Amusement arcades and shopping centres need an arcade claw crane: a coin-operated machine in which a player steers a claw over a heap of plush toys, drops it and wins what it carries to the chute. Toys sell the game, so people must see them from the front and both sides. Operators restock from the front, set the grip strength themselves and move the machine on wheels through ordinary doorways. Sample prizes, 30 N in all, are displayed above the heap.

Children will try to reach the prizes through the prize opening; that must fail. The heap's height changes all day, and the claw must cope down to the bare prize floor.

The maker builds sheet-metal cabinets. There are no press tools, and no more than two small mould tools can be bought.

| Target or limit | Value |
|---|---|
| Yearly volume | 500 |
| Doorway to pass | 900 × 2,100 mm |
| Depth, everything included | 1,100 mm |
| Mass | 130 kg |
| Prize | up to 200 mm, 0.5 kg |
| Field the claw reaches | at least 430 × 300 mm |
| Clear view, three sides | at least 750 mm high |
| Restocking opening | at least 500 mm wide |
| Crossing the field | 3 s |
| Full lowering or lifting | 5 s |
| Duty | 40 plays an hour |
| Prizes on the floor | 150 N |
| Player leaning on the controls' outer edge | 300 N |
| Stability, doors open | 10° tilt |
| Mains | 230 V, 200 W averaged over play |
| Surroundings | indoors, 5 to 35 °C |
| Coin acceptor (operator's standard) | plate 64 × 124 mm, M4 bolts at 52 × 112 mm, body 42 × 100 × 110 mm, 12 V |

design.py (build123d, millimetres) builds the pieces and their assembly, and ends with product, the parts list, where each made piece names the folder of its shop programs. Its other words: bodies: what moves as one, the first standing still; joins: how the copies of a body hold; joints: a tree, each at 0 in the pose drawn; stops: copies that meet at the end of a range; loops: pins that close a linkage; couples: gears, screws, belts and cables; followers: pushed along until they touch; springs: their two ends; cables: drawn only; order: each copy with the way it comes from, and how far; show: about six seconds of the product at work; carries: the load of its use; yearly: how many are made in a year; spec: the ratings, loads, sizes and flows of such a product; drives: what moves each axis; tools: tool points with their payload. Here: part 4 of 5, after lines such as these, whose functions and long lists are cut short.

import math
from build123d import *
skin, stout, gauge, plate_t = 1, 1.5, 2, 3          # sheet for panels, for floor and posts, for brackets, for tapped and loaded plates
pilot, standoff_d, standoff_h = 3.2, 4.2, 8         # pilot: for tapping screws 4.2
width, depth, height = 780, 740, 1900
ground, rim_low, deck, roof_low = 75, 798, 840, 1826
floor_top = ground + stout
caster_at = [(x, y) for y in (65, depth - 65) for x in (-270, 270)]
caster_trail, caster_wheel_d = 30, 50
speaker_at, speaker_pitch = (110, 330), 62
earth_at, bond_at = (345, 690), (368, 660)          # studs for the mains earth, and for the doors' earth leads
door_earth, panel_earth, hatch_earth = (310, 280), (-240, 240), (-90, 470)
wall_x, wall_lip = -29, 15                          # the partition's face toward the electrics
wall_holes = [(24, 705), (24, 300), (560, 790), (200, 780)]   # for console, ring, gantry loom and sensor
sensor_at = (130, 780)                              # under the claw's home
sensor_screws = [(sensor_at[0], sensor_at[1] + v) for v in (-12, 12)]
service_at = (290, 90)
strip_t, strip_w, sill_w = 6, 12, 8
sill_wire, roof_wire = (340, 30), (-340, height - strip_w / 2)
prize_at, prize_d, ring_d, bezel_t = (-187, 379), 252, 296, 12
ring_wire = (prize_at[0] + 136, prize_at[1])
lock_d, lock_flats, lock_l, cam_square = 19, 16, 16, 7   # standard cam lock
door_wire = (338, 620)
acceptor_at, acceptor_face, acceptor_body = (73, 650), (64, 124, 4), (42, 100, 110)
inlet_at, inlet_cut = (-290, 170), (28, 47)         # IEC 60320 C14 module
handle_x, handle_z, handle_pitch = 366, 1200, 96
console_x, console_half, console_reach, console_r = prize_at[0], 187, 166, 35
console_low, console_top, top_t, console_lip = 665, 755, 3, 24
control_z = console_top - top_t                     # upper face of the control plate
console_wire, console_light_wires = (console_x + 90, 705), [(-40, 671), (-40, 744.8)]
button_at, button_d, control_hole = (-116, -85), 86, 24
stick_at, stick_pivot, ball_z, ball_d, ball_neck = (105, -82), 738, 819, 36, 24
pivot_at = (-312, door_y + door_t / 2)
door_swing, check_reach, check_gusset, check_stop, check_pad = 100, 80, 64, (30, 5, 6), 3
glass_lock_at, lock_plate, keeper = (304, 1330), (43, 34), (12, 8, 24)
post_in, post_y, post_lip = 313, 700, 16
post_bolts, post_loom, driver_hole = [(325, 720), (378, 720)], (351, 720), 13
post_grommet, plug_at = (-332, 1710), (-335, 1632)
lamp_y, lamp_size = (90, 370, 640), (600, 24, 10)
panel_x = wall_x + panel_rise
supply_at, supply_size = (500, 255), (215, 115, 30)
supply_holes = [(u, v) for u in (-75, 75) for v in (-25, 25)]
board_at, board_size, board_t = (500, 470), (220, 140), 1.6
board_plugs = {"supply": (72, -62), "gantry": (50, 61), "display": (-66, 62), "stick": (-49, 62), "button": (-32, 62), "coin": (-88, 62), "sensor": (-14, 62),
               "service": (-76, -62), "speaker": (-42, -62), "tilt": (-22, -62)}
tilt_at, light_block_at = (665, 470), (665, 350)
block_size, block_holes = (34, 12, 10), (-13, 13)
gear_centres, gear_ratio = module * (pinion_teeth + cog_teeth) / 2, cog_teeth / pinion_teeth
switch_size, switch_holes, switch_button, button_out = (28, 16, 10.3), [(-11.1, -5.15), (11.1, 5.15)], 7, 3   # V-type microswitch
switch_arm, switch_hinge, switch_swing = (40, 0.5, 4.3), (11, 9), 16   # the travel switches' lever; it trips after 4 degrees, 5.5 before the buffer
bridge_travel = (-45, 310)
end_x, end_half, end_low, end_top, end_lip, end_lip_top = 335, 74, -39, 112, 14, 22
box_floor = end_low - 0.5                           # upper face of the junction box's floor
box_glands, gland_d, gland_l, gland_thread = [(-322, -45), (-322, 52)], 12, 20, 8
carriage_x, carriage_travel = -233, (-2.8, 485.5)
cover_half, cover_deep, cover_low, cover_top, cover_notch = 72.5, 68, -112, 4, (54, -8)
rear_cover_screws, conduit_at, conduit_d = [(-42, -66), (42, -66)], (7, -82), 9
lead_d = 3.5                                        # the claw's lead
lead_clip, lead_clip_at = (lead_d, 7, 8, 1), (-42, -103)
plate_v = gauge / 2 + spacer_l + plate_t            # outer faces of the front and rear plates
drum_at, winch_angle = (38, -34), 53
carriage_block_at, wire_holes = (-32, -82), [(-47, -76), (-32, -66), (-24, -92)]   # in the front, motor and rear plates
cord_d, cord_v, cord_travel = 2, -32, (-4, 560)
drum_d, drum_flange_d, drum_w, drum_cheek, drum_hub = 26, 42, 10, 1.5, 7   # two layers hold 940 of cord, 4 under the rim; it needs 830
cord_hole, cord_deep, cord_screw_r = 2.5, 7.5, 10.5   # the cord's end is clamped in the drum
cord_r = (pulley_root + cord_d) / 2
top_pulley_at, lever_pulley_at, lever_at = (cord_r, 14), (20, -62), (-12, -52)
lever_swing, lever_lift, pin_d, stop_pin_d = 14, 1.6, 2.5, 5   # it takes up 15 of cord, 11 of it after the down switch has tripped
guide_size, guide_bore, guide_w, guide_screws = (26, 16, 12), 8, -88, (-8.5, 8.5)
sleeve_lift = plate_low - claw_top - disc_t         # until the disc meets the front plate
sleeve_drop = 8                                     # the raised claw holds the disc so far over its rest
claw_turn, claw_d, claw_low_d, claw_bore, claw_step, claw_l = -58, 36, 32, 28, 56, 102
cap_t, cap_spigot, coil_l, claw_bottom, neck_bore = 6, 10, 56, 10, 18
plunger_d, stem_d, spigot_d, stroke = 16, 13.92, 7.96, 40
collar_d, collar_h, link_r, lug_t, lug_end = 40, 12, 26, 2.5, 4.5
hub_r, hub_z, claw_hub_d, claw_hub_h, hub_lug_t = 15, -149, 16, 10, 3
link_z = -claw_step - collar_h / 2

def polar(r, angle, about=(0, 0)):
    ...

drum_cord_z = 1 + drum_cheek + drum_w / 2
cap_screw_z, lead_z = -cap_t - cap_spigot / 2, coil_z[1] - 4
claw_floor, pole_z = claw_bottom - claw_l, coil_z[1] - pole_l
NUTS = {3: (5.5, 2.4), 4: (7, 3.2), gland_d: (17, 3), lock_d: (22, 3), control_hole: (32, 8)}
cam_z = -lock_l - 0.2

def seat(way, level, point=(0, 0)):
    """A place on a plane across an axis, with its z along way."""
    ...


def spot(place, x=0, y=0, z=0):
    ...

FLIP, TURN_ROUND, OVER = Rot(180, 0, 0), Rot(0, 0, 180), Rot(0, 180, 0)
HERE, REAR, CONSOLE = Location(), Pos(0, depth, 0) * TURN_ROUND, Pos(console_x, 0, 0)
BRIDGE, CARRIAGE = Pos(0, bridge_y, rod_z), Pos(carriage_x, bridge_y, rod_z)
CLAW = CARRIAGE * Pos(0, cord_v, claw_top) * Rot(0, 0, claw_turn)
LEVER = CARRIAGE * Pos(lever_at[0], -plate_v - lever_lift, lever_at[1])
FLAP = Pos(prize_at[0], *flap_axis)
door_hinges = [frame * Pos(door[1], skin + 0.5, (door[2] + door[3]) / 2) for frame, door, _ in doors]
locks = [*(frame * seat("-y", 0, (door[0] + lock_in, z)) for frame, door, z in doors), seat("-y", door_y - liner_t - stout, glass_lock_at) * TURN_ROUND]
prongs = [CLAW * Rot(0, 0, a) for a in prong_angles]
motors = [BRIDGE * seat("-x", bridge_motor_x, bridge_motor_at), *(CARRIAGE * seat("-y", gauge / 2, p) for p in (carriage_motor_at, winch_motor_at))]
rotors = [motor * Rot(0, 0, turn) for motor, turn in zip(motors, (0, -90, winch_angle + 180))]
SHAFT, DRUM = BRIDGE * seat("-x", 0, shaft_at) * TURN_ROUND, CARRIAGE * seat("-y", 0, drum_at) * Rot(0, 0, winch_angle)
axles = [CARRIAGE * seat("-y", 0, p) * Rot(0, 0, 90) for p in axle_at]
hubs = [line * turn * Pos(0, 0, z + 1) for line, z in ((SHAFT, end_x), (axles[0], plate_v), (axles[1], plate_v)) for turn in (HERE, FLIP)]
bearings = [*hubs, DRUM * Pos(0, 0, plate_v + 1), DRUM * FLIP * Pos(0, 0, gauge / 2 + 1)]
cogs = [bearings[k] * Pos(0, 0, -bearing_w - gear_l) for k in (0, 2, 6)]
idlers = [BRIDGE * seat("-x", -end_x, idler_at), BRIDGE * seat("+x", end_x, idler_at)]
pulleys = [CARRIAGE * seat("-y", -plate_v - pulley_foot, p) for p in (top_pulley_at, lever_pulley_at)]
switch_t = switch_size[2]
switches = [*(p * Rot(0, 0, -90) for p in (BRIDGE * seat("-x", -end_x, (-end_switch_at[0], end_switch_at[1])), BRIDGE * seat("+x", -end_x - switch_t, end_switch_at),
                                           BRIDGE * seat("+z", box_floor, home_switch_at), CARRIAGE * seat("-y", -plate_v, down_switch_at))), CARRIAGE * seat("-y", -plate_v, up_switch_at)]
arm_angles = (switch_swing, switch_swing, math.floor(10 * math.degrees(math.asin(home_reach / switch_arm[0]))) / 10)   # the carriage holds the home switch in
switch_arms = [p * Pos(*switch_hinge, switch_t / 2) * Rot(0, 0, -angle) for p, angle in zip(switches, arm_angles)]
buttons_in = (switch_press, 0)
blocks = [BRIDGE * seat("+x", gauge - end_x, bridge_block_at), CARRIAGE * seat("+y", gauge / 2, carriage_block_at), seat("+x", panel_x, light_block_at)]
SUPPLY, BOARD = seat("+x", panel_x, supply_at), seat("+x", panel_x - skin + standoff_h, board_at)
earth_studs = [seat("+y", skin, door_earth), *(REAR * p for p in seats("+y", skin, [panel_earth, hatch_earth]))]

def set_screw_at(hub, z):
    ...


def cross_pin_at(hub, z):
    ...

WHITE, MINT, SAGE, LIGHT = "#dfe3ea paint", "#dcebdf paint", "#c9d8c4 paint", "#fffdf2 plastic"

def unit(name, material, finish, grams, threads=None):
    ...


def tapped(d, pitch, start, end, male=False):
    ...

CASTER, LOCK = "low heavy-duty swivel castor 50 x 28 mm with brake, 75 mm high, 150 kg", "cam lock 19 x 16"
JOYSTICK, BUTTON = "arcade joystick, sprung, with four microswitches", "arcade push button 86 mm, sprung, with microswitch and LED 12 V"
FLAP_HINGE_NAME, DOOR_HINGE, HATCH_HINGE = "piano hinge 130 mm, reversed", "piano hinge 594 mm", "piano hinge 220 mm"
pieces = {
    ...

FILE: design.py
    "Claw coil": unit("solenoid coil 48 V 15 ohm, class F, 10% duty, with thermal fuse 130 C, on a brass-lined bobbin with strain relief", "copper", "black plastic", 100),
    "Caster plate": unit(CASTER, "steel", "zinc steel", 130),
    "Caster fork": unit(CASTER, "steel", "zinc steel", 150),
    "Caster wheel": unit(CASTER, "polyurethane", "#c0394a plastic", 60),
    "Flap hinge": unit(FLAP_HINGE_NAME, "steel", "zinc steel", 25),
    "Flap hinge leaf": unit(FLAP_HINGE_NAME, "steel", "zinc steel", 25),
    "Door hinge": unit(DOOR_HINGE, "steel", "#9aa0aa paint", 95),
    "Door hinge leaf": unit(DOOR_HINGE, "steel", "#9aa0aa paint", 95),
    "Hatch hinge": unit(HATCH_HINGE, "steel", "zinc steel", 35),
    "Hatch hinge leaf": unit(HATCH_HINGE, "steel", "zinc steel", 35),
    "Lock body": unit(LOCK, "zinc", "chrome", 22, [tapped(lock_d, 1, (0, 0, 0), (0, 0, -lock_l), True)]),
    "Lock plug": unit(LOCK, "zinc", "chrome", 14, [tapped(4, 0.7, (0, 0, cam_z - plate_t), (0, 0, cam_z + 8))]),
    "Lock nut": unit("lock nut M19 x 1", "steel", "zinc steel", 4, [tapped(lock_d, 1, (0, 0, 0), (0, 0, NUTS[lock_d][1]))]),
    "Coin acceptor": unit("comparator coin acceptor 12 V 0.6 W", "ABS", "chrome", 330),
    "Joystick base": unit(JOYSTICK, "PA6", "black plastic", 130),
    "Joystick lever": unit(JOYSTICK, "steel", "chrome", 40, [tapped(6, 1, (0, 0, ball_z - stick_pivot - ball_neck), (0, 0, ball_z - stick_pivot - ball_neck + 10), True)]),
    "Joystick ball": unit("joystick ball top 36, M6", "acrylic", "#e4e6ee plastic", 32, [tapped(6, 1, (0, 0, -ball_neck), (0, 0, 13 - ball_neck))]),
    "Button body": unit(BUTTON, "PC", "#3f7dff plastic", 55, [tapped(control_hole, 2, (0, 0, 0), (0, 0, -32), True)]),
    "Button cap": unit(BUTTON, "PC", "#7fb0ff plastic", 20),
    "Button nut": unit("plastic nut M24 x 2", "PA6", "black plastic", 5, [tapped(control_hole, 2, (0, 0, 0), (0, 0, NUTS[control_hole][1]))]),
    "Credit display": unit("four-digit LED display module 12 V 0.6 W", "PC", "#6fa6d8 plastic", 35),
    "Power supply": unit("enclosed switching power supply with terminal cover, 230 V in, 48 V 5 A and 12 V 8 A out, 340 W", "aluminium", "aluminium", 760,
                         [tapped(4, 0.7, (*p, 0), (*p, 6)) for p in supply_holes]),
    "Mains inlet": unit("IEC 60320 C14 inlet 250 V 10 A with switch, 3.15 A fuse and insulating boot", "PA6", "black plastic", 35),
    "Mains plug": unit("IEC 60320 C13 plug with strain relief, moulded on a three-core mains lead 250 V 10 A", "PVC", "black plastic", 30),
    "Speaker": unit("loudspeaker 77 mm 8 ohm 5 W", "steel", "black paint", 160),
    "Service panel": unit("service panel 12 V with voltmeter, two grip knobs, volume knob and two meters", "ABS", "black plastic", 320),
    "Tilt switch": unit("pendulum tilt switch 5 V", "steel", "zinc steel", 60),
    "Prize sensor": unit("retro-reflective photoelectric sensor 12 V", "ABS", "black plastic", 20, [tapped(3, 0.5, (0, v - sensor_at[1], 0), (0, v - sensor_at[1], 7)) for _, v in sensor_screws]),
    "Reflector": unit("self-adhesive prism reflector 40 x 40", "acrylic", "red plastic", 8),
    "Gantry socket": unit("keyed socket, 16 ways, 5 A, with screw flange; its housing clips onto the crimped contacts", "PA6", "white plastic", 9),
    "Gantry plug": unit("keyed plug, 16 ways, 5 A, with latch and conduit clamp", "PA6", "white plastic", 10),
    "Handle": unit("bow handle 96 mm, M5", "steel", "chrome", 90, [tapped(5, 0.8, (0, 0, v * handle_pitch / 2), (0, 12, v * handle_pitch / 2)) for v in (-1, 1)]),
    "Light bar": unit("self-adhesive LED bar 600 mm 12 V 9 W", "aluminium", LIGHT, 110),
    "Roof light": unit("self-adhesive LED neon strip 6 x 12, 12 V 6 W", "PVC", LIGHT, 70),
    "Sill light": unit("self-adhesive LED neon strip 6 x 8, 12 V 5 W", "PVC", LIGHT, 45),
    "Ring light": unit("self-adhesive LED neon strip 6 x 12, 12 V 7 W", "PVC", LIGHT, 75),
    "Door light": unit("self-adhesive LED neon strip 6 x 12, 12 V 14 W", "PVC", LIGHT, 165),
    "Console light": unit("self-adhesive LED neon strip 6 x 12, 12 V 5 W", "PVC", LIGHT, 60),
    "Side pane": unit("tempered glass 5 mm, 691 x 1014", "glass", "clear", 8760),
    "Front strip": unit("tempered glass 5 mm, 47 x 1014", "glass", "clear", 595),
    "Glass door": unit("tempered glass 6 mm, 654 x 963, drilled", "glass", "clear", 9440),
    "Shelf": unit("tempered glass 5 mm, 746 x 88", "glass", "clear", 820),
}


def copies(name, *numbers):
    return [f"{name}-{n}" for n in numbers]


def run(name, first, last=None):
    """Copies first to last, or 1 to first."""
    return copies(name, *(range(first, last + 1) if last else range(1, first + 1)))


def one(*names):
    return [f"{name}-1" for name in names]


def joined(how, host, *groups):
    return [[copy, host, how] for group in groups for copy in group]


def pairs(how, these, those):
    return [[a, b, how] for a, b in zip(these, those)]


def way_of(place, x=0, y=0, z=1):
    return [round(b - a, 6) for a, b in zip(place.position, (place * Pos(x, y, z)).position)]


def joint(name, kind, on, place, axis=(0, 0, 1), moves=None, **more):
    return {"name": name, "type": kind, "on": on, "moves": moves or name, "at": spot(place), "axis": way_of(place, *axis), **more}


DRIVE_NAMES, LOCK_NAMES, SWITCH_NAMES = ("bridge", "carriage", "winch"), ("coin lock", "hatch lock", "door lock"), ("front", "back", "home", "down", "up")
MOTORS = [copies("Gear motor", k) + copies("Motor shaft", k) for k in (1, 2)] + [one("Winch motor", "Winch motor shaft")]
LOCK_HOSTS = ("coin door", "hatch", "glass door")
ON_SHAFT, SWITCH_MOVERS = ("Wheel", "Tyre", "Wheel pin", "Bearing inner ring"), run("Switch arm", 3) + run("Switch button", 2)

bodies = {
    "cabinet": [],
    "bridge": [*one("Left end plate", "Right end plate", "Bridge motor plate", "Junction box", "Bumper", "Home buffer", "Buffer nut", "Gear motor", "Terminal block", "Small grommet"), *run("Bridge rod", 2), *run("Rod screw", 4),
               *run("Motor spacer", 3), *run("Bridge spacer screw", 3), *run("Bridge spacer nut", 3), *run("Idler bush", 2), *run("Idler screw", 2), *run("Retainer", 2), *run("Retainer screw", 4), *run("Box screw", 2),
               *run("Motor screw", 3), *run("Bearing", 2), *run("Lever switch", 3), *run("Switch screw", 6), *run("Block screw", 2), *run("Conduit gland", 2), *run("Gland nut", 2),
               *run("Idler nut", 2), *run("Retainer nut", 4), *run("Box nut", 2), *run("Switch nut", 6), *run("Block nut", 2)],
    "carriage": [*one("Front plate", "Motor plate", "Rear plate", "Pulley foot", "Pulley bush", "Top pulley screw", "Lever washer", "Lever bush", "Lever screw", "Spring pin", "Cord pin", "Lever spring",
                      "Conduit clip", "Conduit clip screw", "Conduit clip nut", "Lead clip", "Lead clip screw",
                      "Guide block", "Stop spring", "Front cover", "Rear cover", "Winch motor"), *run("Spacer", 8), *run("Carriage screw", 4), *run("Rod keeper", 2), *run("Keeper screw", 4),
                 "Gear motor-2", *run("Carriage nut", 4), *run("Cover nut", 2), *run("Block nut", 3, 4), *run("Motor screw", 4, 9), *run("Bearing", 3, 8), *run("Limit switch", 2), *run("Winch switch screw", 4), "Terminal block-2",
                 *run("Block screw", 3, 4), *run("Stop pin", 2), *run("Guide screw", 2), *run("Front cover screw", 2), *run("Rear cover screw", 2), *run("Small grommet", 2, 4)],
    "drive shaft": [*one("Drive shaft", "Cog", "Cog pin"), *(copy for piece in ON_SHAFT for copy in run(piece, 2))],
    "driven axle": ["Axle-1", "Cog-2", "Cog pin-2", *(copy for piece in ON_SHAFT for copy in run(piece, 3, 4))],
    "idle axle": ["Axle-2", *(copy for piece in ON_SHAFT for copy in run(piece, 5, 6))],
    "left idler": ["Wheel-7", "Tyre-7"], "right idler": ["Wheel-8", "Tyre-8"],
    "drum": [*one("Drum shaft", "Drum", "Drum pin", "Cord screw"), "Cog-3", "Cog pin-3", *run("Bearing inner ring", 7, 8)],
    **{f"{name} motor": [MOTORS[k - 1][1], f"Pinion-{k}", f"Pinion screw-{k}"] for k, name in enumerate(DRIVE_NAMES, 1)},
    **{f"{name} switch": [copy] for name, copy in zip(SWITCH_NAMES, SWITCH_MOVERS)},
    "top pulley": ["Pulley-1"], "lever pulley": ["Pulley-2"],
    "slack lever": ["Slack lever-1", "Pulley bush-2", "Lever pulley screw-1", "Lever pulley nut-1", "Spring pin-2", "Cord pin-2"],
    "top stop": one("Guide tube", "Stop disc", "Stop flag"),
    "claw": [*one("Claw housing", "Claw cap", "Claw coil", "Link collar", "Collar screw", "Cord bush", "Stop washer", "Stem bush"), *run("Cap screw", 2)],
    "plunger": [*one("Plunger", "Claw hub", "Hub washer", "Hub screw"), *run("Hub rivet", 3)],
    **{f"prong {k}": [f"Prong arm-{k}", f"Prong finger-{k}"] for k in (1, 2, 3)},
    **{f"link {k}": [*run("Link", 2 * k - 1, 2 * k), *run("Link rivet", 2 * k - 1, 2 * k)] for k in (1, 2, 3)},
    "joystick": one("Joystick lever", "Joystick ball"), "button": ["Button cap-1"],
    "flap": [*one("Prize flap", "Flap hinge leaf"), *run("Flap screw", 3), *run("Flap washer", 3)],
    "coin door": [*one("Coin door", "Door hinge leaf", "Door bezel", "Door light", "Coin acceptor", "Lock body", "Lock nut"), *run("Door stud", 4), *run("Door nut", 4),
                  *run("Bezel screw", 8), *run("Acceptor bolt", 4), *run("Acceptor nut", 4), "Lead bush-2", "Bonding stud-1", "Earth tag-3", "Earth nut-3"],
    "hatch": [*one("Rear hatch", "Hatch hinge leaf"), "Lock body-2", "Lock nut-2", *run("Hatch stud", 3, 4), *run("Hatch nut", 3, 4), "Bonding stud-3", "Earth tag-5", "Earth nut-5"],
    "glass door": [*one("Glass door", "Door band", "Lock plate", "Check arm", "Check pin", "Pivot pin", "Top pivot pin"), "Lock body-3", "Lock nut-3", *run("Lock sleeve", 2),
                   *run("Pivot clamp", 2), *run("Clamp liner", 2), *run("Clamp pad", 2), *run("Clamp screw", 4)],
    **{name: [f"{piece}-{k}" for piece in ("Lock plug", "Lock cam", "Cam washer", "Cam screw")] for k, name in enumerate(LOCK_NAMES, 1)},
    **{f"caster {k}": [f"Caster fork-{k}"] for k in (1, 2, 3, 4)},
    **{f"caster wheel {k}": [f"Caster wheel-{k}"] for k in (1, 2, 3, 4)},
}

joins = [
    # The base, the console, the posts and the roof are spot and stitch welded; the fingers are TIG welded, the studs shot on from behind.
    *joined("weld", "Floor pan-1", run("Stiffener", 2), run("Side panel", 2), one("Front panel", "Partition")),
    *joined("weld", "Side panel-1", one("Front panel", "Chute", "Deck rim", "Console beam")),
    *joined("weld", "Side panel-2", one("Front panel", "Cash shelf", "Deck rim")),
    *joined("weld", "Partition-1", one("Chute", "Cash shelf", "Console beam")),
    *joined("weld", "Front panel-1", one("Door strike", "Deck rim", "Partition", "Console beam")),
    ["Door strike-2", "Rear panel-1", "weld"], ["Pivot plate-1", "Deck rim-1", "weld"], *joined("weld", "Cash shelf-1", run("Cash guide", 2)),
    *joined("weld", "Console wall-1", one("Console floor", "Console frame")),
    *joined("weld", "Left post-1", run("Post foot", 2)), *joined("weld", "Right post-1", run("Post foot", 3, 4)),
    *joined("weld", "Roof frame-1", run("Roof beam", 2), ["Pivot plate-2", "Check stop-1", "Roof angle-1"]),
    *pairs("weld", run("Prong finger", 3), run("Prong arm", 3)),
    *joined("weld", "Front panel-1", run("Front stud", 10)), *joined("weld", "Coin door-1", run("Door stud", 4)),
    *joined("weld", "Rear panel-1", run("Hatch stud", 2)), *joined("weld", "Rear hatch-1", run("Hatch stud", 3, 4)),
    *pairs("weld", run("Bonding stud", 3), one("Coin door", "Rear panel", "Rear hatch")),

    # Grommets and bushes snap into their holes, the mains plug is held by its contacts and the gantry plug by a latch
    ["Mains plug-1", "Mains inlet-1", "press"], ["Gantry plug-1", "Gantry socket-1", "press"],
    *pairs("press", run("Grommet", 5), one(*["Partition"] * 3, "Floor pan", "Left post")),
    *pairs("press", run("Lead bush", 5), one("Front panel", "Coin door", "Roof frame", "Console wall", "Console wall")),
    *pairs("press", run("Small grommet", 4), one("Left end plate", "Front plate", "Motor plate", "Rear plate")),
    *pairs("press", run("Loom grommet", 5), copies("Post foot", 1, 3, 4) + one("Front panel", "Partition")),

    # Clinch nuts and studs, bearings, bushes and pins are pressed in.
    *joined("press", "Floor pan-1", run("Caster nut", 16), run("Earth stud", 2)), *pairs("press", run("Post nut", 8), copies("Post foot", 1, 1, 3, 3, 2, 2, 4, 4)),
    *joined("press", "Chute-1", run("Chute stud", 6)), *joined("press", "Back wall-1", run("Back stud", 4)),
    *joined("press", "Roof frame-1", run("Hanger nut", 8)), *pairs("press", run("Pivot bush", 2), run("Pivot plate", 2)),
    *joined("press", "Console frame-1", run("Console nut", 3), run("Frame nut", 6)), *joined("press", "Console wall-1", run("Console nut", 4, 5)),
    *joined("press", "Left end plate-1", run("Box nut", 2)), *pairs("press", run("Retainer nut", 4), copies("Retainer", 1, 1, 2, 2)),
    *joined("press", "Motor plate-1", run("Cover nut", 2)),
    *joined("press", "Control plate-1", run("Joystick stud", 4), run("Display standoff", 2)),
    *joined("press", "Electronics panel-1", run("Board standoff", 6)),
    ["Pivot pin-1", "Pivot clamp-1", "press"], *(join for host in ("Pivot clamp-2", "Check arm-1") for join in joined("press", host, one("Top pivot pin", "Check pin"))),
    *pairs("press", run("Front buffer", 2), run("Rail", 2)), *pairs("press", run("Rear buffer", 2), run("Rail", 2)),
    *pairs("press", run("Bearing", 8), one("Left end plate", "Right end plate", *["Front plate", "Rear plate"] * 2, "Front plate", "Motor plate")),
    *joined("press", "Front plate-1", run("Stop pin", 2), one("Spring pin", "Cord pin")), *joined("press", "Slack lever-1", ["Spring pin-2", "Cord pin-2"]),
    *pairs("press", run("Cog pin", 3) * 2, run("Cog", 3) + one("Drive shaft", "Axle", "Drum shaft")), *pairs("press", one("Drum pin") * 2, one("Drum", "Drum shaft")),
    *pairs("press", run("Wheel pin", 6) * 2, run("Wheel", 6) + copies("Drive shaft", 1, 1) + copies("Axle", 1, 1, 2, 2)), *pairs("press", run("Tyre", 8), run("Wheel", 8)),
    *joined("press", "Guide tube-1", one("Stop disc", "Stop flag")), ["Cord bush-1", "Claw cap-1", "press"], ["Stem bush-1", "Claw housing-1", "press"],

    # Light strips, bands and small fittings have an adhesive back; the keeper is UV bonded.
    # The glass corners and the gaskets are bedded in silicone, so that the side panes tie the roof down to the base.
    *joined("glue", "Roof lid-1", run("Light bar", 3)), *joined("glue", "Console wall-1", run("Console light", 2)),
    *pairs("glue", one("Roof light", "Sill light", "Ring light", "Door light", "Reflector", "Check pad", "Bumper", "Door band", "Stop washer"),
           one("Roof frame", "Front panel", "Prize ring", "Door bezel", "Side panel", "Check stop", "Right end plate", "Glass door", "Claw housing")),
    *joined("glue", "Glass door-1", run("Clamp liner", 2)), *pairs("glue", run("Side gasket", 4), ["Side panel-1", "Roof beam-1", "Side panel-2", "Roof beam-2"]),
    *pairs("glue", run("Side band", 2), run("Side pane", 2)), *pairs("glue", run("Strip band", 2), run("Front strip", 2)),
    *pairs("glue", run("Front strip", 2), run("Side pane", 2)), ["Lock keeper-1", "Front strip-2", "glue"],
    *pairs("glue", run("Side gasket", 4), copies("Side pane", 1, 1, 2, 2)), *pairs("glue", run("Strip gasket", 4), copies("Front strip", 1, 1, 2, 2)),

    ["Cash box-1", "Cash shelf-1", "rests"],
    *pairs("rests", run("Shelf bracket", 4), one("Left post", "Right post") * 2),   # hooked into the slots
    *pairs("rests", copies("Shelf", 1, 1, 2, 2), run("Shelf bracket", 4)),
    *joined("rests", "Playfield-1", one("Topper board", "Round sign"), run("Name sign", 2)), *joined("rests", "Topper board-1", one("Name sign", "Round sign")),
]

cord_at = CARRIAGE * Pos(0, cord_v, guide_w)
wound_d = drum_d + 2 * cord_d                       # the mean of the cord's two layers
cord_rate = round(math.pi * wound_d / 360, 3)       # mm a degree of the drum
joints = [
    joint("bridge", "slide", "cabinet", BRIDGE, (0, 1, 0), range=list(bridge_travel)),
    joint("carriage", "slide", "bridge", CARRIAGE, (1, 0, 0), range=list(carriage_travel)),
    joint("winch", "hinge", "carriage", DRUM, (0, 0, -1), "drum", range=[round(mm / cord_rate, 1) for mm in cord_travel]),
    joint("drop", "cord", "carriage", cord_at, (0, 0, -1), "claw", range=list(cord_travel)),
    joint("grip", "slide", "claw", CLAW * Pos(0, 0, claw_floor), moves="plunger", range=[0, stroke]),
    *(joint(f"prong {k}", "hinge", "plunger", p * Pos(hub_r, 0, hub_z), (0, 1, 0)) for k, p in enumerate(prongs, 1)),
    *(joint(f"link {k}", "hinge", "claw", p * Pos(link_r, 0, link_z), (0, 1, 0)) for k, p in enumerate(prongs, 1)),
    joint("drive shaft", "hinge", "bridge", SHAFT),
    joint("driven axle", "hinge", "carriage", axles[0]), joint("idle axle", "hinge", "carriage", axles[1]),
    joint("left idler", "hinge", "bridge", idlers[0] * Pos(0, 0, 12)), joint("right idler", "hinge", "bridge", idlers[1] * Pos(0, 0, 12)),
    *(joint(f"{name} motor", "hinge", host, p) for name, host, p in zip(DRIVE_NAMES, ("bridge", "carriage", "carriage"), rotors)),
    joint("slack lever", "hinge", "carriage", LEVER, (0, 1, 0), range=[0, lever_swing], holds_by="load"),
    joint("top pulley", "hinge", "carriage", pulleys[0] * Pos(0, 0, 4)), joint("lever pulley", "hinge", "slack lever", pulleys[1] * Pos(0, 0, 4)),
    joint("top stop", "slide", "carriage", cord_at, range=[-sleeve_drop, sleeve_lift]),
    *(joint(f"{name} switch", "hinge", "bridge", p, range=[round(angle - switch_swing, 1), angle]) for name, p, angle in zip(SWITCH_NAMES, switch_arms, arm_angles)),
    *(joint(f"{name} switch", "slide", "carriage", p * Pos(switch_button, switch_size[1] / 2, switch_t / 2), (0, -1, 0), range=[-pressed, round(button_out - pressed, 1)])
      for name, p, pressed in zip(SWITCH_NAMES[3:], switches[3:], buttons_in)),
    joint("joystick", "ball", "cabinet", CONSOLE * Pos(*stick_at, stick_pivot), range=[-10, 10], holds_by=one("Joystick base", "Joystick lever")),
    joint("button", "slide", "cabinet", CONSOLE * Pos(*button_at, console_top + 10), (0, 0, -1), range=[0, 3], holds_by=one("Button body", "Button cap")),
    joint("flap", "hinge", "cabinet", FLAP, (1, 0, 0), range=[0, 95], holds_by="hand"),
    joint("coin door", "hinge", "cabinet", door_hinges[0], range=[0, 115], after={"coin lock": 90}),
    joint("hatch", "hinge", "cabinet", door_hinges[1], range=[0, 115], after={"hatch lock": 90}),
    joint("glass door", "hinge", "cabinet", Pos(*pivot_at, glass_lock_at[1]), (0, 0, -1), range=[0, door_swing], after={"door lock": 90}),
    *(joint(name, "hinge", host, p, range=[0, 90], holds_by=[f"Lock body-{k}", f"Lock plug-{k}"]) for k, (name, host, p) in enumerate(zip(LOCK_NAMES, LOCK_HOSTS, locks), 1)),
    *(joint(f"caster {k}", "hinge", "cabinet", Pos(*p, ground - 9)) for k, p in enumerate(caster_at, 1)),
    *(joint(f"caster wheel {k}", "hinge", f"caster {k}", Pos(x + caster_trail, y, caster_wheel_d / 2), (0, 1, 0)) for k, (x, y) in enumerate(caster_at, 1)),
]

couples = [
    {"follows": "drive shaft", "drive": "bridge", "between": ["Tyre-1", "Rail-1"], "friction": True},
    {"follows": "left idler", "drive": "bridge", "between": ["Tyre-7", "Rail-1"], "friction": True},
    {"follows": "right idler", "drive": "bridge", "between": ["Tyre-8", "Rail-2"], "friction": True},
    {"follows": "driven axle", "drive": "carriage", "between": ["Tyre-3", "Bridge rod-1"], "friction": True},
    {"follows": "idle axle", "drive": "carriage", "between": ["Tyre-5", "Bridge rod-1"], "friction": True},
    {"follows": "drop", "drive": "winch", "ratio": cord_rate, "drum": "Drum-1"},
    *({"follows": f"{name} motor", "drive": line, "ratio": sense * gear_ratio, "between": [f"Pinion-{k}", f"Cog-{k}"]}
      for k, (name, line, sense) in enumerate(zip(DRIVE_NAMES, ("drive shaft", "driven axle", "winch"), (-1, -1, 1)), 1)),
]

UP, DOWN, LEFT, RIGHT, FRONT, BACK = [0, 0, 1], [0, 0, -1], [-1, 0, 0], [1, 0, 0], [0, -1, 0], [0, 1, 0]


def put(way, travel, *groups):
    return {"put": [copy for group in groups for copy in ([group] if isinstance(group, str) else group)], **({"from": way, "travel": travel} if way else {})}


def first(*groups):
    return put(None, 0, *groups)


def led(path, *groups):
    """A step with several straight moves, from its place outward."""
    return {**first(*groups), "path": [[v * length for v in way] for way, length in path]}


def group(name, *steps):
    return {"group": name, "steps": list(steps)}


def along(place, travel, *groups):
    return put(way_of(place), travel, *groups)


def lock_steps(k):
    out, back = locks[k - 1], locks[k - 1] * FLIP
    return [along(out, 40, f"Lock body-{k}", f"Lock plug-{k}"), along(back, 40, f"Lock nut-{k}"), along(back, 20, f"Lock cam-{k}"), along(back, 20, f"Cam washer-{k}"), along(back, 20, f"Cam screw-{k}")]


def motor_steps(k):
    return [along(motors[k - 1] * FLIP, 40, MOTORS[k - 1]), along(motors[k - 1], 30, run("Motor screw", 3 * k - 2, 3 * k)),
            along(motors[k - 1], 30, f"Pinion-{k}"), along(set_screw_at(rotors[k - 1], 0), 12, f"Pinion screw-{k}")]


def bearing_step(k):
    return along(bearings[k - 1], 15, f"Bearing-{k}", f"Bearing inner ring-{k}")


def tyre_step(k):
    return group(f"wheel {k}", first(f"Wheel-{k}"), {**first(f"Tyre-{k}"), "in_place": "opened"})


def pin_step(hub, travel, copy):
    return along(cross_pin_at(hub, 0), travel, copy)


def wheel_steps(k):
    return [tyre_step(k), along(hubs[k - 1], 40, f"@wheel {k}"), pin_step(hubs[k - 1], 30, f"Wheel pin-{k}")]


def switch_steps(k, way):
    return [put(way, 30, f"Lever switch-{k}", f"Switch arm-{k}"), put(way, 30, run("Switch screw", 2 * k - 1, 2 * k)), put([-v for v in way], 8, run("Switch nut", 2 * k - 1, 2 * k))]


def foot_step(k, way, first_nut):
    return group(f"foot {k}", first(f"Post foot-{k}"), put(way, 20, run("Post nut", first_nut, first_nut + 1)))


def prong_steps(k):
    side, other = prongs[k - 1] * seat("-y", 0), prongs[k - 1] * seat("+y", 0)
    return [group(f"prong {k}", first(f"Prong arm-{k}"), put(UP, 20, f"Prong finger-{k}")), along(prongs[k - 1] * seat("+x", 0), 40, f"@prong {k}"), along(side, 12, f"Hub rivet-{k}"),
            along(side, 12, f"Link-{2 * k - 1}"), along(other, 12, f"Link-{2 * k}"), along(side, 12, run("Link rivet", 2 * k - 1, 2 * k))]


order = [
    # The base is welded and coated, with its back open.
    first("Floor pan-1"), put(UP, 30, run("Caster nut", 16)), put(DOWN, 20, run("Earth stud", 2)), put(UP, 40, run("Stiffener", 2)), put(UP, 40, "Partition-1"),
    group("chute", first("Chute-1"), put(FRONT, 20, run("Chute stud", 6))), group("cash shelf", first("Cash shelf-1"), put(UP, 20, run("Cash guide", 2))),
    put(LEFT, 400, "@chute", "Console beam-1"), put(RIGHT, 450, "@cash shelf"), put(LEFT, 60, "Side panel-1"), put(RIGHT, 60, "Side panel-2"),
    group("front", first("Front panel-1"), put(BACK, 20, run("Front stud", 10)), put(BACK, 30, "Door strike-1")), put(FRONT, 60, "@front"),
    group("rim", first("Deck rim-1"), put(DOWN, 60, "Pivot plate-1")), put(UP, 60, "@rim"),
    *(group(f"caster {k}", first(f"Caster plate-{k}", f"Caster fork-{k}", f"Caster wheel-{k}")) for k in (1, 2, 3, 4)),
    put(DOWN, 30, [f"@caster {k}" for k in (1, 2, 3, 4)]), put(DOWN, 90, run("Caster bolt", 16)),
    put(BACK, 20, "Loom grommet-4"), put(RIGHT, 20, "Loom grommet-5", run("Grommet", 3)), put(UP, 20, "Grommet-4"), put(FRONT, 20, "Sill light-1"),
    put(FRONT, 30, "Prize ring-1"), put(BACK, 400, run("Ring screw", 4)), led([(BACK, 120), (LEFT, 20), (BACK, 280)], "Lead bush-1"), put(FRONT, 20, "Ring light-1"),
    group("flap", first("Prize flap-1"), put(BACK, 20, one("Flap hinge", "Flap hinge leaf")), put(BACK, 20, run("Flap washer", 3)), put(BACK, 20, run("Flap screw", 3))),
    put(BACK, 400, "@flap"), put(BACK, 400, run("Front nut", 4, 6)), put(BACK, 400, "Baffle-1"), put(BACK, 400, run("Front nut", 3)),
    led([(LEFT, 60), (DOWN, 70), (BACK, 640)], "Prize sensor-1"), put(RIGHT, 20, run("Sensor screw", 2)), put(RIGHT, 30, "Reflector-1"),

    group("frame", first("Console frame-1"), put(FRONT, 20, run("Console nut", 3)), put(DOWN, 30, run("Frame nut", 6))),
    group("console", first("Console wall-1"), put(FRONT, 20, run("Console nut", 4, 5)), put(DOWN, 20, "Console floor-1"), put(UP, 40, "@frame")),
    put(FRONT, 30, "@console"), led([(LEFT, 40), (UP, 100)], run("Lead bush", 4, 5)), put(BACK, 400, run("Console bolt", 5)),
    put(BACK, 30, "Chute cover-1"), put(BACK, 30, run("Chute nut", 6)),
    group("controls", first("Control plate-1"), put(UP, 20, run("Joystick stud", 4), run("Display standoff", 2)), put(UP, 20, "Console top-1"),
          put(DOWN, 100, one("Joystick base", "Joystick lever")), put(DOWN, 60, run("Joystick nut", 4)), put(UP, 30, "Joystick ball-1"),
          put(UP, 70, one("Button body", "Button cap")), put(DOWN, 70, "Button nut-1"), put(DOWN, 30, "Credit display-1"), put(DOWN, 20, run("Display screw", 2))),
    led([(UP, 20), (FRONT, 3), (UP, 70)], "@controls"), put(UP, 20, run("Console screw", 6)), put(FRONT, 200, run("Console light", 2)),

    put(UP, 20, run("Earth tag", 2)), put(UP, 20, run("Earth nut", 2)), put(UP, 40, "Speaker-1"), put(UP, 40, run("Speaker screw", 4)),
    put(UP, 40, "Service panel-1"), put(UP, 100, run("Service screw", 2)), led([(UP, 5), (FRONT, 260)], "Cash box-1"),
    group("electrics", first("Electronics panel-1"), put(LEFT, 20, run("Board standoff", 6)), put(RIGHT, 30, "Power supply-1"), put(LEFT, 20, run("Supply screw", 4)),
          put(RIGHT, 30, one("Main board", "Tilt switch", "Light block")), put(RIGHT, 40, run("Board screw", 6), run("Tilt screw", 2), run("Light block screw", 2))),
    led([(RIGHT, 30), (BACK, 420)], "@electrics"), put(RIGHT, 80, run("Panel screw", 4)),

    led([(BACK, 20), (LEFT, 60), (FRONT, 60)], one("Door hinge", "Door hinge leaf")), put(BACK, 20, run("Front nut", 7, 10)),
    group("coin door", first("Coin door-1"), put(BACK, 20, run("Door stud", 4), "Bonding stud-1"), put(BACK, 20, "Earth tag-3"), put(BACK, 20, "Earth nut-3"),
          put(FRONT, 20, "Door bezel-1"), put(BACK, 30, run("Bezel screw", 8), "Lead bush-2"), put(FRONT, 20, "Door light-1"),
          put(FRONT, 140, "Coin acceptor-1"), put(FRONT, 30, run("Acceptor bolt", 4)), put(BACK, 130, run("Acceptor nut", 4)), *lock_steps(1)[:2]),
    put(FRONT, 140, "@coin door"), put(BACK, 20, run("Door nut", 4)),
    *(led([(BACK, 10), (DOWN, 100), (BACK, 740)], copy) for copy in one("Lock cam", "Cam washer", "Cam screw")),

    # The showcase
    foot_step(1, UP, 1), foot_step(2, DOWN, 5), foot_step(3, UP, 3), foot_step(4, DOWN, 7),
    group("left post", first("Left post-1"), put(DOWN, 20, "@foot 1"), put(UP, 20, "@foot 2"), put(FRONT, 20, "Grommet-5", "Gantry socket-1"), put(FRONT, 30, run("Socket screw", 2))),
    group("right post", first("Right post-1"), put(DOWN, 20, "@foot 3"), put(UP, 20, "@foot 4")),
    put(UP, 30, "@left post", "@right post"), put(DOWN, 60, run("Post bolt", 4)), led([(UP, 20), (BACK, 40)], run("Loom grommet", 2)),
    put(UP, 30, one("Playfield", "Door stop", "Pivot bush")), put(FRONT, 30, run("Glass stop", 2)), put(FRONT, 30, run("Glass stop screw", 6)),
    put(UP, 30, run("Playfield screw", 7), run("Door stop screw", 3)),
    put(UP, 30, run("Guard foot", 2)), put(UP, 160, run("Guard foot screw", 4)), put(UP, 200, run("Guard", 2)),
    put(FRONT, 20, run("Guard screw", 2)), put(BACK, 20, run("Guard nut", 2)), put(LEFT, 20, run("Guard screw", 3, 4)), put(RIGHT, 20, run("Guard nut", 3, 4)),

    put(UP, 30, "Topper board-1"), put(UP, 50, "Round sign-1", run("Name sign", 2)),
    led([(UP, 7.5), (FRONT, 20)], run("Shelf bracket", 4)), led([(UP, 10), (FRONT, 150)], run("Shelf", 2)),
    put(UP, 30, copies("Side gasket", 1, 3)), put(UP, 30, copies("Strip gasket", 1, 3)), put(UP, 1000, run("Post gasket", 2)),
    put(UP, 1020, run("Side pane", 2)), put(UP, 1020, run("Front strip", 2)), put(BACK, 20, run("Strip band", 2), "Lock keeper-1"),
    put(RIGHT, 20, "Side band-1"), put(LEFT, 20, "Side band-2"), put(UP, 30, copies("Side gasket", 2, 4)), put(UP, 30, copies("Strip gasket", 2, 4)),
    group("lower clamp", first("Pivot clamp-1"), put(DOWN, 20, "Pivot pin-1")),
    group("upper clamp", first("Pivot clamp-2"), put(UP, 20, one("Top pivot pin", "Check pin")), put(UP, 40, "Check arm-1")),
    group("glass door", first("Glass door-1"), put(BACK, 20, "Door band-1"), put(DOWN, 50, "Clamp liner-1"), put(UP, 50, "Clamp liner-2"), put(DOWN, 50, "@lower clamp"), put(UP, 50, "@upper clamp"),
          put(LEFT, 90, run("Clamp pad", 2)), put(BACK, 20, run("Clamp screw", 4)), put(FRONT, 20, "Lock sleeve-1"), put(BACK, 20, "Lock sleeve-2"), put(FRONT, 20, "Lock plate-1"), *lock_steps(3)),
    led([(UP, 40), (FRONT, 5)], "@glass door"),

    # The gantry is built on the bench. Its screws go into metal with a medium threadlocker; the idlers' and pulleys' bushes are greased.
    group("cap", first("Claw cap-1"), put(DOWN, 30, "Cord bush-1")),
    group("claw", first("Claw housing-1"), put(DOWN, 60, "Link collar-1"), along(CLAW * seat("-x", 0), 15, "Collar screw-1"), put(UP, 100, "Stem bush-1"), put(DOWN, 20, "Stop washer-1"),
          put(UP, 160, "Plunger-1"), put(UP, 100, "Claw coil-1"), put(UP, 30, "@cap"), along(CLAW * seat("-x", 0), 15, "Cap screw-1"), along(CLAW * seat("+x", 0), 15, "Cap screw-2"),
          put(DOWN, 20, "Claw hub-1"), put(DOWN, 20, "Hub washer-1"), put(DOWN, 20, "Hub screw-1"), *(step for k in (1, 2, 3) for step in prong_steps(k))),
    group("front plate", first("Front plate-1"), *map(bearing_step, (3, 5, 7)), put(BACK, 20, "Small grommet-2"), put(FRONT, 20, run("Stop pin", 2), "Spring pin-1", "Cord pin-1")),
    group("rear plate", first("Rear plate-1"), *map(bearing_step, (4, 6)), put(BACK, 20, "Small grommet-4")),
    group("lever", first("Slack lever-1"), put(FRONT, 20, "Spring pin-2", "Cord pin-2"), put(FRONT, 20, "Pulley-2"), put(FRONT, 20, "Pulley bush-2"), put(FRONT, 20, "Lever pulley screw-1"), put(BACK, 20, "Lever pulley nut-1")),
    group("top stop", first("Guide tube-1"), put(DOWN, 20, "Stop disc-1"), put(UP, 50, "Stop spring-1"), put(UP, 50, "Guide block-1"), put(UP, 20, "Stop flag-1")),
    group("carriage", first("Motor plate-1"), put(RIGHT, 10, "Cover nut-1"), put(LEFT, 10, "Cover nut-2"), bearing_step(8), put(BACK, 20, "Small grommet-3"), *motor_steps(2), *motor_steps(3), put(BACK, 30, "Terminal block-2"), put(BACK, 70, run("Block screw", 3, 4)),
          put(BACK, 30, "Conduit clip-1"), put(BACK, 30, "Conduit clip screw-1"), group("drum shaft", first("Drum shaft-1"), put(FRONT, 60, "Cog-3"), pin_step(cogs[2], 40, "Cog pin-3")),
          put(FRONT, 40, "@drum shaft"), put(FRONT, 20, run("Block nut", 3, 4), "Conduit clip nut-1"),
          put(BACK, 30, run("Spacer", 5, 8)), put(BACK, 50, "@rear plate"), put(FRONT, 110, run("Axle", 2)), put(FRONT, 60, "Cog-2"), put(UP, 40, "Cog pin-2"),
          put(FRONT, 30, run("Spacer", 4)), put(FRONT, 40, "@front plate"), put(FRONT, 60, run("Carriage screw", 4)), put(BACK, 40, run("Carriage nut", 4)),
          put(FRONT, 40, "Drum-1"), pin_step(DRUM, 24, "Drum pin-1"), put(FRONT, 20, "Cord screw-1"),
          put(FRONT, 30, one("Pulley foot", "Lever washer", "Lead clip")), put(FRONT, 30, "Pulley-1", "Lead clip screw-1"), put(FRONT, 30, "Pulley bush-1"), put(FRONT, 30, "Top pulley screw-1"),
          put(FRONT, 30, "@lever"), put(FRONT, 30, "Lever bush-1"), put(FRONT, 30, "Lever screw-1"), led([(LEFT, 6), (FRONT, 30)], "Lever spring-1"),
          put(FRONT, 30, run("Limit switch", 2), run("Switch button", 2)), put(FRONT, 30, run("Winch switch screw", 4)),
          put(FRONT, 40, "@top stop"), put(FRONT, 30, run("Guide screw", 2)), *(step for k in (3, 4, 5, 6) for step in wheel_steps(k))),
    group("bridge drive", first("Bridge motor plate-1"), *motor_steps(1)),
    group("retainer 1", first("Retainer-1"), put(LEFT, 30, run("Retainer nut", 2))), group("retainer 2", first("Retainer-2"), put(RIGHT, 30, run("Retainer nut", 3, 4))),
    group("bridge", first("Left end plate-1"), put(BACK, 10, "Box nut-1"), put(FRONT, 10, "Box nut-2"), bearing_step(1),
          put(RIGHT, 30, run("Bridge rod", 2), one("Terminal block", "Small grommet", "Home buffer")), put(LEFT, 20, run("Rod screw", 2), "Buffer nut-1"), put(RIGHT, 30, run("Block screw", 2)), put(LEFT, 20, run("Block nut", 2)),
          put(RIGHT, 60, "Drive shaft-1"), put(RIGHT, 720, "Cog-1"), put(BACK, 40, "Cog pin-1"),
          put(RIGHT, 30, run("Motor spacer", 3)), put(RIGHT, 40, "@bridge drive"), put(RIGHT, 90, run("Bridge spacer screw", 3)), put(LEFT, 20, run("Bridge spacer nut", 3)),
          put(RIGHT, 700, "@carriage"), put(RIGHT, 50, "Right end plate-1"), put(RIGHT, 20, run("Rod screw", 3, 4)), along(bearings[1], 40, "Bearing-2", "Bearing inner ring-2"), put(LEFT, 20, "Bumper-1"),
          *wheel_steps(1), *wheel_steps(2), tyre_step(7), put(LEFT, 30, "@wheel 7"), put(LEFT, 40, "Idler bush-1"), put(LEFT, 40, "Idler screw-1"), put(RIGHT, 12, "Idler nut-1"),
          tyre_step(8), put(RIGHT, 30, "@wheel 8"), put(RIGHT, 40, "Idler bush-2"), put(RIGHT, 40, "Idler screw-2"), put(LEFT, 12, "Idler nut-2"), *switch_steps(1, LEFT), *switch_steps(2, LEFT),
          put(FRONT, 40, "Rod keeper-1"), put(FRONT, 40, run("Keeper screw", 2)), put(BACK, 50, "Rod keeper-2"), put(BACK, 40, run("Keeper screw", 3, 4)),
          put(BACK, 80, "Rear cover-1"), put(BACK, 60, run("Rear cover screw", 2)), put(FRONT, 80, "Front cover-1"), put(LEFT, 12, "Front cover screw-1"), put(RIGHT, 20, "Front cover screw-2")),
    group("junction", first("Junction box-1"), put(DOWN, 20, run("Conduit gland", 2)), put(UP, 20, run("Gland nut", 2)), *switch_steps(3, UP)),
    *(group(f"rail {k}", first(f"Rail-{k}"), put(FRONT, 70, f"Front buffer-{k}"), put(BACK, 110, f"Rear buffer-{k}"), put(FRONT, 20, f"Rail hanger-{2 * k - 1}"),
            put(FRONT, 40, f"Rail screw-{2 * k - 1}"), put(BACK, 20, f"Rail hanger-{2 * k}"), put(BACK, 40, f"Rail screw-{2 * k}")) for k in (1, 2)),
    group("lid", first("Roof lid-1"), put(DOWN, 30, run("Light bar", 3))),
    group("roof", first("Roof frame-1"), put(UP, 90, run("Hanger nut", 8)), put(UP, 90, run("Roof beam", 2), "Pivot plate-2"), put(DOWN, 30, one("Check stop", "Roof angle")),
          put(BACK, 20, "Check pad-1"), put(DOWN, 20, "Door stop-2"), put(DOWN, 30, run("Door stop screw", 4, 6)), put(DOWN, 30, "@rail 1", "@rail 2"), put(DOWN, 60, run("Hanger screw", 8)),
          led([([1, 0, 3], 1.5), (UP, 300)], "@bridge"), led([(DOWN, 10), (LEFT, 9), (DOWN, 100)], "@retainer 1"), put(DOWN, 100, "@retainer 2"),
          put(RIGHT, 20, run("Retainer screw", 2)), put(LEFT, 20, run("Retainer screw", 3, 4)),
          led([(LEFT, 2), (DOWN, 100)], "@junction"), put(FRONT, 20, "Box screw-1"), put(BACK, 20, "Box screw-2"), put(DOWN, 30, "@claw"),
          put(BACK, 20, "Lead bush-3"), put(FRONT, 20, "Roof light-1")),
    # The door's long upper pin finds the roof's wide hole first; its bush is pushed over it afterwards.
    put(UP, 460, "@roof"), put(UP, 90, run("Post bolt", 5, 8), "Pivot bush-2"),
    led([(DOWN, 20), (BACK, 40)], "Loom grommet-3"), led([(DOWN, 20), (RIGHT, 60), (BACK, 80)], "Gantry plug-1"),

    # The back is closed last.
    group("back wall", first("Back wall-1"), put(BACK, 20, run("Back stud", 4), run("Handle", 2)), put(FRONT, 20, run("Handle screw", 4))),
    put(BACK, 40, "@back wall"), put(BACK, 20, run("Back screw", 10)), led([(FRONT, 90), (UP, 120)], run("Back nut", 4)), put(UP, 40, "@lid"), put(UP, 20, run("Lid screw", 6)),
    group("hatch", first("Rear hatch-1"), put(FRONT, 20, run("Hatch stud", 3, 4), "Bonding stud-3")),
    group("rear panel", first("Rear panel-1"), put(FRONT, 30, "Door strike-2"), put(FRONT, 20, run("Hatch stud", 2), "Bonding stud-2"), put(FRONT, 20, one("Hatch hinge", "Hatch hinge leaf")),
          put(BACK, 40, "@hatch"), put(FRONT, 20, run("Hatch nut", 4), run("Earth tag", 4, 5)), put(FRONT, 20, run("Earth nut", 4, 5)),
          *lock_steps(2), put(BACK, 40, "Mains inlet-1"), put(BACK, 20, run("Inlet screw", 2))),
    put(BACK, 50, "@rear panel"), put(BACK, 20, run("Rear screw", 8)), put(BACK, 30, "Mains plug-1"),
]

BLACK, RED, BROWN, BLUE, EARTH = "black rubber", "red plastic", "brown plastic", "blue plastic", "#9acd32 plastic"
FRAMES = {"bridge": BRIDGE, "carriage": CARRIAGE, "claw": CLAW * Rot(0, 0, -claw_turn), "drum": bearings[6]}


def point(body, at, way):
    frame = FRAMES.get(body, HERE)
    return [body, spot(frame, *at), way_of(frame, *Vector(*way).normalized())]


def laid(body, d, *corners):
    """Straight runs from corner to corner, with bends of a little over three diameters' radius."""
    corners = [Vector(*c) for c in corners]
    ways = [(b - a).normalized() for a, b in zip(corners, corners[1:])]
    points = [point(body, corners[0], ways[0])]
    for corner, a, b in zip(corners[1:], ways, ways[1:]):
        back = 3.2 * d * math.tan(math.radians(a.get_angle(b)) / 2)
        points += [point(body, corner - a * back, a), point(body, corner + b * back, b)]
    return [*points, point(body, corners[-1], ways[-1])]


def cable(d, finish, *through):
    return {"d": d, "finish": finish, "through": list(through)}


def wire(d, finish, body, *corners):
    return cable(d, finish, *laid(body, d, *corners))


def beside(corners, by):
    return [Vector(*c) + Vector(*by) for c in corners]


def pair(*runs, d=1.3):
    """A red and a black core side by side; each run is a body and its corners."""
    return [cable(d, finish, *(p for body, *corners in runs for p in laid(body, d, *beside(corners, [side * 0.55 * d] * 3)))) for finish, side in ((RED, 1), (BLACK, -1))]


def in_conduit(before, through, after):
    """A conduit, and the cores that run through it and on from its ends."""
    return [cable(conduit_d, "stainless steel", *through), cable(6, BLACK, *before, *through, *after)]


def from_gland(k):
    """From the bridge's block to the gland, and the conduit's start in it."""
    x, y = box_glands[k]
    cores = laid("bridge", 6, (bridge_block_x - 1, math.copysign(9, y), -11), (x, y, -11), (x, y, box_floor))
    return cores, [point("bridge", (x, y, box_floor - stout - z), DOWN) for z in (4, gland_l + 2)]


def turned_back(points):
    return [[body, at, [-v for v in way]] for body, at, way in points[::-1]]


def from_board(name, x, by=0):
    """From a plug of the main board, straight out to x."""
    u, v = board_plugs[name]
    return [spot(BOARD, u + by, v, board_t + 6), (x, board_at[0] + u + by, board_at[1] + v)]


def to_console(name, by):
    start = from_board(name, console_way[0][0] + by[0])
    return [*start, (*start[1][:2], console_way[0][2] + by[2]), *beside(console_way, by)]


def from_supply(v, x):
    return [spot(SUPPLY, supply_size[0] / 2 - 8, v, 22), (x, supply_at[0] + supply_size[0] / 2 - 8, supply_at[1] + v)]


def from_light_block(u, v, x):
    return [spot(blocks[2], u, v, block_size[2] - 1), (x, light_block_at[0] + u, light_block_at[1] + v)]


def from_inlet(u, v, y):
    return [spot(REAR, inlet_at[0] + u, 26, inlet_at[1] + v), (-inlet_at[0] - u, y, inlet_at[1] + v)]


def round_wheel(centre, r, *angles):
    """The cord on a drum or pulley of the carriage; it runs clockwise, or with r < 0 the other way."""
    return [point("carriage", (u, cord_v, w), (way[0], 0, way[1])) for a in angles for (u, w), way in [(polar(abs(r), a, centre), polar(math.copysign(1, r), a - 90))]]


console_way = [(25, *wall_holes[0]), (console_wire[0], *wall_holes[0]), (console_wire[0], -30, console_wire[1])]
carriage_way = [(wire_holes[0][0], -46, wire_holes[0][1]), (wire_holes[0][0], -13, wire_holes[0][1]), (wire_holes[1][0], -9, wire_holes[1][1]), (wire_holes[1][0], 17, wire_holes[1][1]),
                (carriage_block_at[0], 17, carriage_block_at[1] + 2), (carriage_block_at[0], 9, carriage_block_at[1] + 2)]
earth_tag, bridge_block_x, lamp_z = (earth_at[0] - 4, earth_at[1], floor_top + 1.5), gauge - end_x + block_size[2], height - skin - lamp_size[2] / 2
bond_tag, (door_tag, panel_tag, hatch_tag) = (bond_at[0] - 4, bond_at[1], floor_top + 1.5), (spot(p, z=2) for p in earth_studs)
plug_y, lead_angle, lamp_end = post_y - 8, claw_turn + 90, lamp_size[0] / 2 - 2
lead_u, lead_v = lead_clip_at[0] - lead_clip[2], -plate_v - lead_clip[3] - lead_d / 2
lead_top = (lead_u, lead_v, lead_clip_at[1] + lead_clip[1] / 2 + 1)
lead_ends = point("carriage", (lead_u, lead_v, cover_low - 4), DOWN), point("claw", (*polar(34, lead_angle), lead_z - 14), UP)
(front_cores, front_gland), (rear_cores, rear_gland) = from_gland(0), from_gland(1)

# Rails: 230 V comes through the inlet's switch and 3.15 A fuse to the power supply, which gives 48 V 5 A to the main board (4.3 A with everything running) and 12 V 8 A to the fused light block (5.8 A).
# The board makes 12 V 0.6 A (relays, coin acceptor, prize sensor, display, button lamp, meters) and 5 V 0.1 A (controller) from the 48 V.
# Bridge, carriage and winch motor (48 V, 0.3 A, 1 A stalled): each a slow 0.4 A fuse and two relays, which reverse it and short it at rest; through the gantry loom and the conduits.
# Claw coil (48 V, 3.2 A for five seconds at most, less on the way home and by the grip knobs): a MOSFET whose gate rests low, a slow 4 A fuse
# and the coil's own thermal fuse; on thin-walled 22 AWG cores through the loom, the conduits and the coiled lead. The service panel's voltmeter lies across it.
# Front, back, home, down and up switch: inputs of the controller, through the loom and the conduits; a broken wire reads as a tripped switch. The controller counts
# the time run from the home and up switch, and so ends the carriage's run to the right and the drop over the chute. Joystick, button, coin acceptor, prize sensor, tilt switch
# and service panel: inputs, each through its own cable and plug. Display and loudspeaker: outputs, likewise. There is no stop button: the inlet's switch cuts the drives.
cables = [
    cable(cord_d, "white plastic", point("drum", (cord_deep - 1 - drum_d / 2, 0, drum_cord_z), LEFT), point("drum", (1 - drum_d / 2, 0, drum_cord_z), LEFT),
          *(point("drum", (*polar((drum_d + cord_d) / 2 + 0.2, 110 - 90 * k), drum_cord_z + 0.45 * k - 2.7), (*polar(1, 20 - 90 * k), 0.02)) for k in range(13))),
    cable(cord_d, "white plastic", *round_wheel(drum_at, wound_d / 2, 134, 44, -45), *round_wheel(lever_pulley_at, cord_r, -45, -114, -183),
          *round_wheel(top_pulley_at, -cord_r, -3, 90, 180), point("carriage", (0, cord_v, guide_w), DOWN), point("claw", (0, 0, -cap_t - 4), DOWN)),

    # Mains and supply. The rear panel and both steel doors have earth leads; showcase and console carry 48 V at most.
    cable(8, BLACK, point("cabinet", spot(REAR, inlet_at[0], -48, inlet_at[1] - 12), BACK), point("cabinet", (305, 850, 80), (0.2, 0, -1)), point("cabinet", (350, 790, 4), (0.5, -1, 0)),
          *(point("cabinet", (x, y, 4), (u, -1, 0)) for x, y, u in ((410, 705, 1), (541, 579, 0.7), (672, 308, 0.5), (776, 118, 0.55), (900, -100, 0.6)))),
    wire(2.5, BROWN, "cabinet", *from_inlet(-7, 16, 650), *from_supply(-40, 70)[::-1]),
    wire(2.5, BLUE, "cabinet", *from_inlet(7, 16, 660), *from_supply(-30, 70)[::-1]),
    wire(2.5, EARTH, "cabinet", *from_inlet(0, -14, earth_at[1]), (-inlet_at[0], earth_at[1], 115), (earth_tag[0] - 18, earth_at[1], 115), earth_tag),
    wire(2.5, EARTH, "cabinet", *from_supply(-20, 90), (earth_at[0], 640, 120), (earth_at[0], earth_at[1] - 4, earth_tag[2])),
    wire(2.5, EARTH, "cabinet", bond_tag, (*bond_tag[:2], panel_earth[1]), (panel_tag[0] + 4, 690, panel_earth[1]), (panel_tag[0] + 4, *panel_tag[1:])),
    cable(2.5, EARTH, *laid("cabinet", 2.5, (panel_tag[0] - 4, *panel_tag[1:]), (panel_tag[0] - 4, depth - 18, panel_earth[1]), (42, depth - 18, panel_earth[1]), (42, depth - 18, 350)),
          *laid("hatch", 2.5, (62, depth - 18, 445), (62, depth - 18, hatch_earth[1]), (hatch_tag[0] - 4, depth - 18, hatch_earth[1]), (hatch_tag[0] - 4, *hatch_tag[1:]))),
    cable(2.5, EARTH, *laid("cabinet", 2.5, (bond_at[0], bond_at[1] - 4, bond_tag[2]), (bond_at[0], bond_at[1] - 4, 120), (358, 18, 120), (358, 18, 160)),
          *laid("coin door", 2.5, (338, 18, 255), (338, 18, door_earth[1]), (door_tag[0] + 4, 18, door_earth[1]), (door_tag[0] + 4, *door_tag[1:]))),
    *(wire(2.5, finish, "cabinet", *from_supply(v, x), *from_board("supply", x, u)[::-1]) for finish, v, u, x in ((RED, 40, -2.5, 40), (BLACK, 30, 2.5, 45))),
    *(wire(2.5, finish, "cabinet", *from_supply(v, x), *from_light_block(u, -3, x)[::-1]) for finish, v, u, x in ((RED, 10, -7, 55), (BLACK, 0, -3, 60))),

    # Lights
    *pair(("cabinet", *from_light_block(7, -3, 80), (80, 672, 130), (sill_wire[0], 560, 130), (*sill_wire, 130), (*sill_wire, ground - 8), (sill_wire[0], -strip_t / 2, ground - 8),
           (sill_wire[0], -strip_t / 2, ground + 1))),
    *pair(("cabinet", *from_light_block(2, -3, 68), (68, 340, 340), (5, 240, wall_holes[1][1]), (5, *wall_holes[1]), (ring_wire[0], *wall_holes[1]),
           (ring_wire[0], wall_holes[1][0], ring_wire[1]), (ring_wire[0], -bezel_t - 1, ring_wire[1]))),
    *pair(("cabinet", *from_light_block(-2, 3, 75), (75, 300, 490), (358, 300, 490), (358, 18, 490), (358, 18, 505)),
          ("coin door", (door_wire[0], 18, 600), (door_wire[0], 18, door_wire[1]), (door_wire[0], -bezel_t - 1, door_wire[1]))),
    *pair(("cabinet", *from_light_block(-7, 3, 35), (35, 658, 700), *beside(console_way, (-2.3, 2.3, -2.3)), (-60, *console_light_wires[0]), (1, *console_light_wires[0]))),
    *pair(("cabinet", (1, *console_light_wires[0]), (-28, *console_light_wires[0]), (-28, *console_light_wires[1]), (1, *console_light_wires[1]))),
    *pair(("cabinet", *from_light_block(7, 3, 45), (45, 672, 790), (post_loom[0], 672, 790), (*post_loom, 790), (*post_loom, 1875), (post_loom[0], lamp_y[2], lamp_z), (lamp_end, lamp_y[2], lamp_z)), d=2),
    *pair(("cabinet", (-lamp_end, lamp_y[2], lamp_z), (-330, lamp_y[2], lamp_z), (-330, lamp_y[1], lamp_z), (-lamp_end, lamp_y[1], lamp_z)), d=2),
    *pair(("cabinet", (lamp_end, lamp_y[1], lamp_z), (330, lamp_y[1], lamp_z), (330, lamp_y[0], lamp_z), (lamp_end, lamp_y[0], lamp_z)), d=2),
    *pair(("cabinet", (-lamp_end, lamp_y[0], lamp_z), (roof_wire[0], lamp_y[0], lamp_z), (roof_wire[0], -skin - 1, roof_wire[1]))),

    # Controls and sensors: sheathed cables of several cores, and pairs. At the board they end in JST XH plugs, the button's (4 x 24 AWG) in a JST PHR-4, so that it can't change places with the display's.
    wire(4, BLACK, "cabinet", *to_console("display", (2.3, -2.3, -2.3)), (console_x, -56, 703), (console_x, -56, control_z - standoff_h - board_t - 6)),
    wire(4, BLACK, "cabinet", *to_console("stick", (-2.3, -2.3, 2.3)), (console_x + stick_at[0], stick_at[1], 690), (console_x + stick_at[0], stick_at[1], control_z - gauge - 33)),
    wire(4, BLACK, "cabinet", *to_console("button", (2.3, 2.3, 2.3)), (console_x + button_at[0], button_at[1], 678), (console_x + button_at[0], button_at[1], console_top - 57)),
    cable(4, BLACK, *laid("cabinet", 4, *from_board("coin", 50), (50, 290, 570), (344, 290, 570), (344, 26, 570), (344, 26, 600)),
          *laid("coin door", 4, (330, 28, 680), (330, 28, 710), (125, 28, 710), (125, 140, 680), (acceptor_at[0], 140, 680), (acceptor_at[0], acceptor_body[2] - 1, 680))),
    wire(4, BLACK, "cabinet", *from_board("sensor", 15), (15, board_at[0] + board_plugs["sensor"][0], sensor_at[1]), (15, *wall_holes[3]), (wall_x - 15, *wall_holes[3]), (wall_x - 15, sensor_at[0] + 6, sensor_at[1])),
    wire(6, BLACK, "cabinet", *from_board("service", 95), (95, 320, 440), (service_at[0], 320, 440), (service_at[0], service_at[1] + 24, 440)),
    *pair(("cabinet", *from_board("speaker", speaker_at[0]), (*speaker_at, 300), (*speaker_at, floor_top + 31))),
    *pair(("cabinet", *from_board("tilt", 30), (30, 560, 437), (30, tilt_at[0], 437), (panel_x + 25, tilt_at[0], 437))),

    # The gantry loom is drawn up the left post before its socket's housing is clipped on. Two metal conduits, clamped at both ends, carry it on to the bridge and the carriage.
    wire(7, "#b0584a plastic", "cabinet", *from_board("gantry", 45), (45, *wall_holes[2]), (-post_loom[0], *wall_holes[2]), (-post_loom[0], post_loom[1], wall_holes[2][1]),
         (-post_loom[0], post_loom[1], 1500), (post_grommet[0], 731, 1640), (post_grommet[0], 731, post_grommet[1]), (post_grommet[0], 680, post_grommet[1]), (plug_at[0], plug_y, plug_at[1] + 15)),
    *in_conduit([], [*(point("cabinet", (plug_at[0], plug_y, plug_at[1] - z), DOWN) for z in (16, 32)), point("cabinet", (-333, 640, 1505), (0, -0.6, -0.8)),
                     point("bridge", (-324, 85, -225), (0, -0.45, 0.9)), *turned_back(rear_gland)], turned_back(rear_cores)),
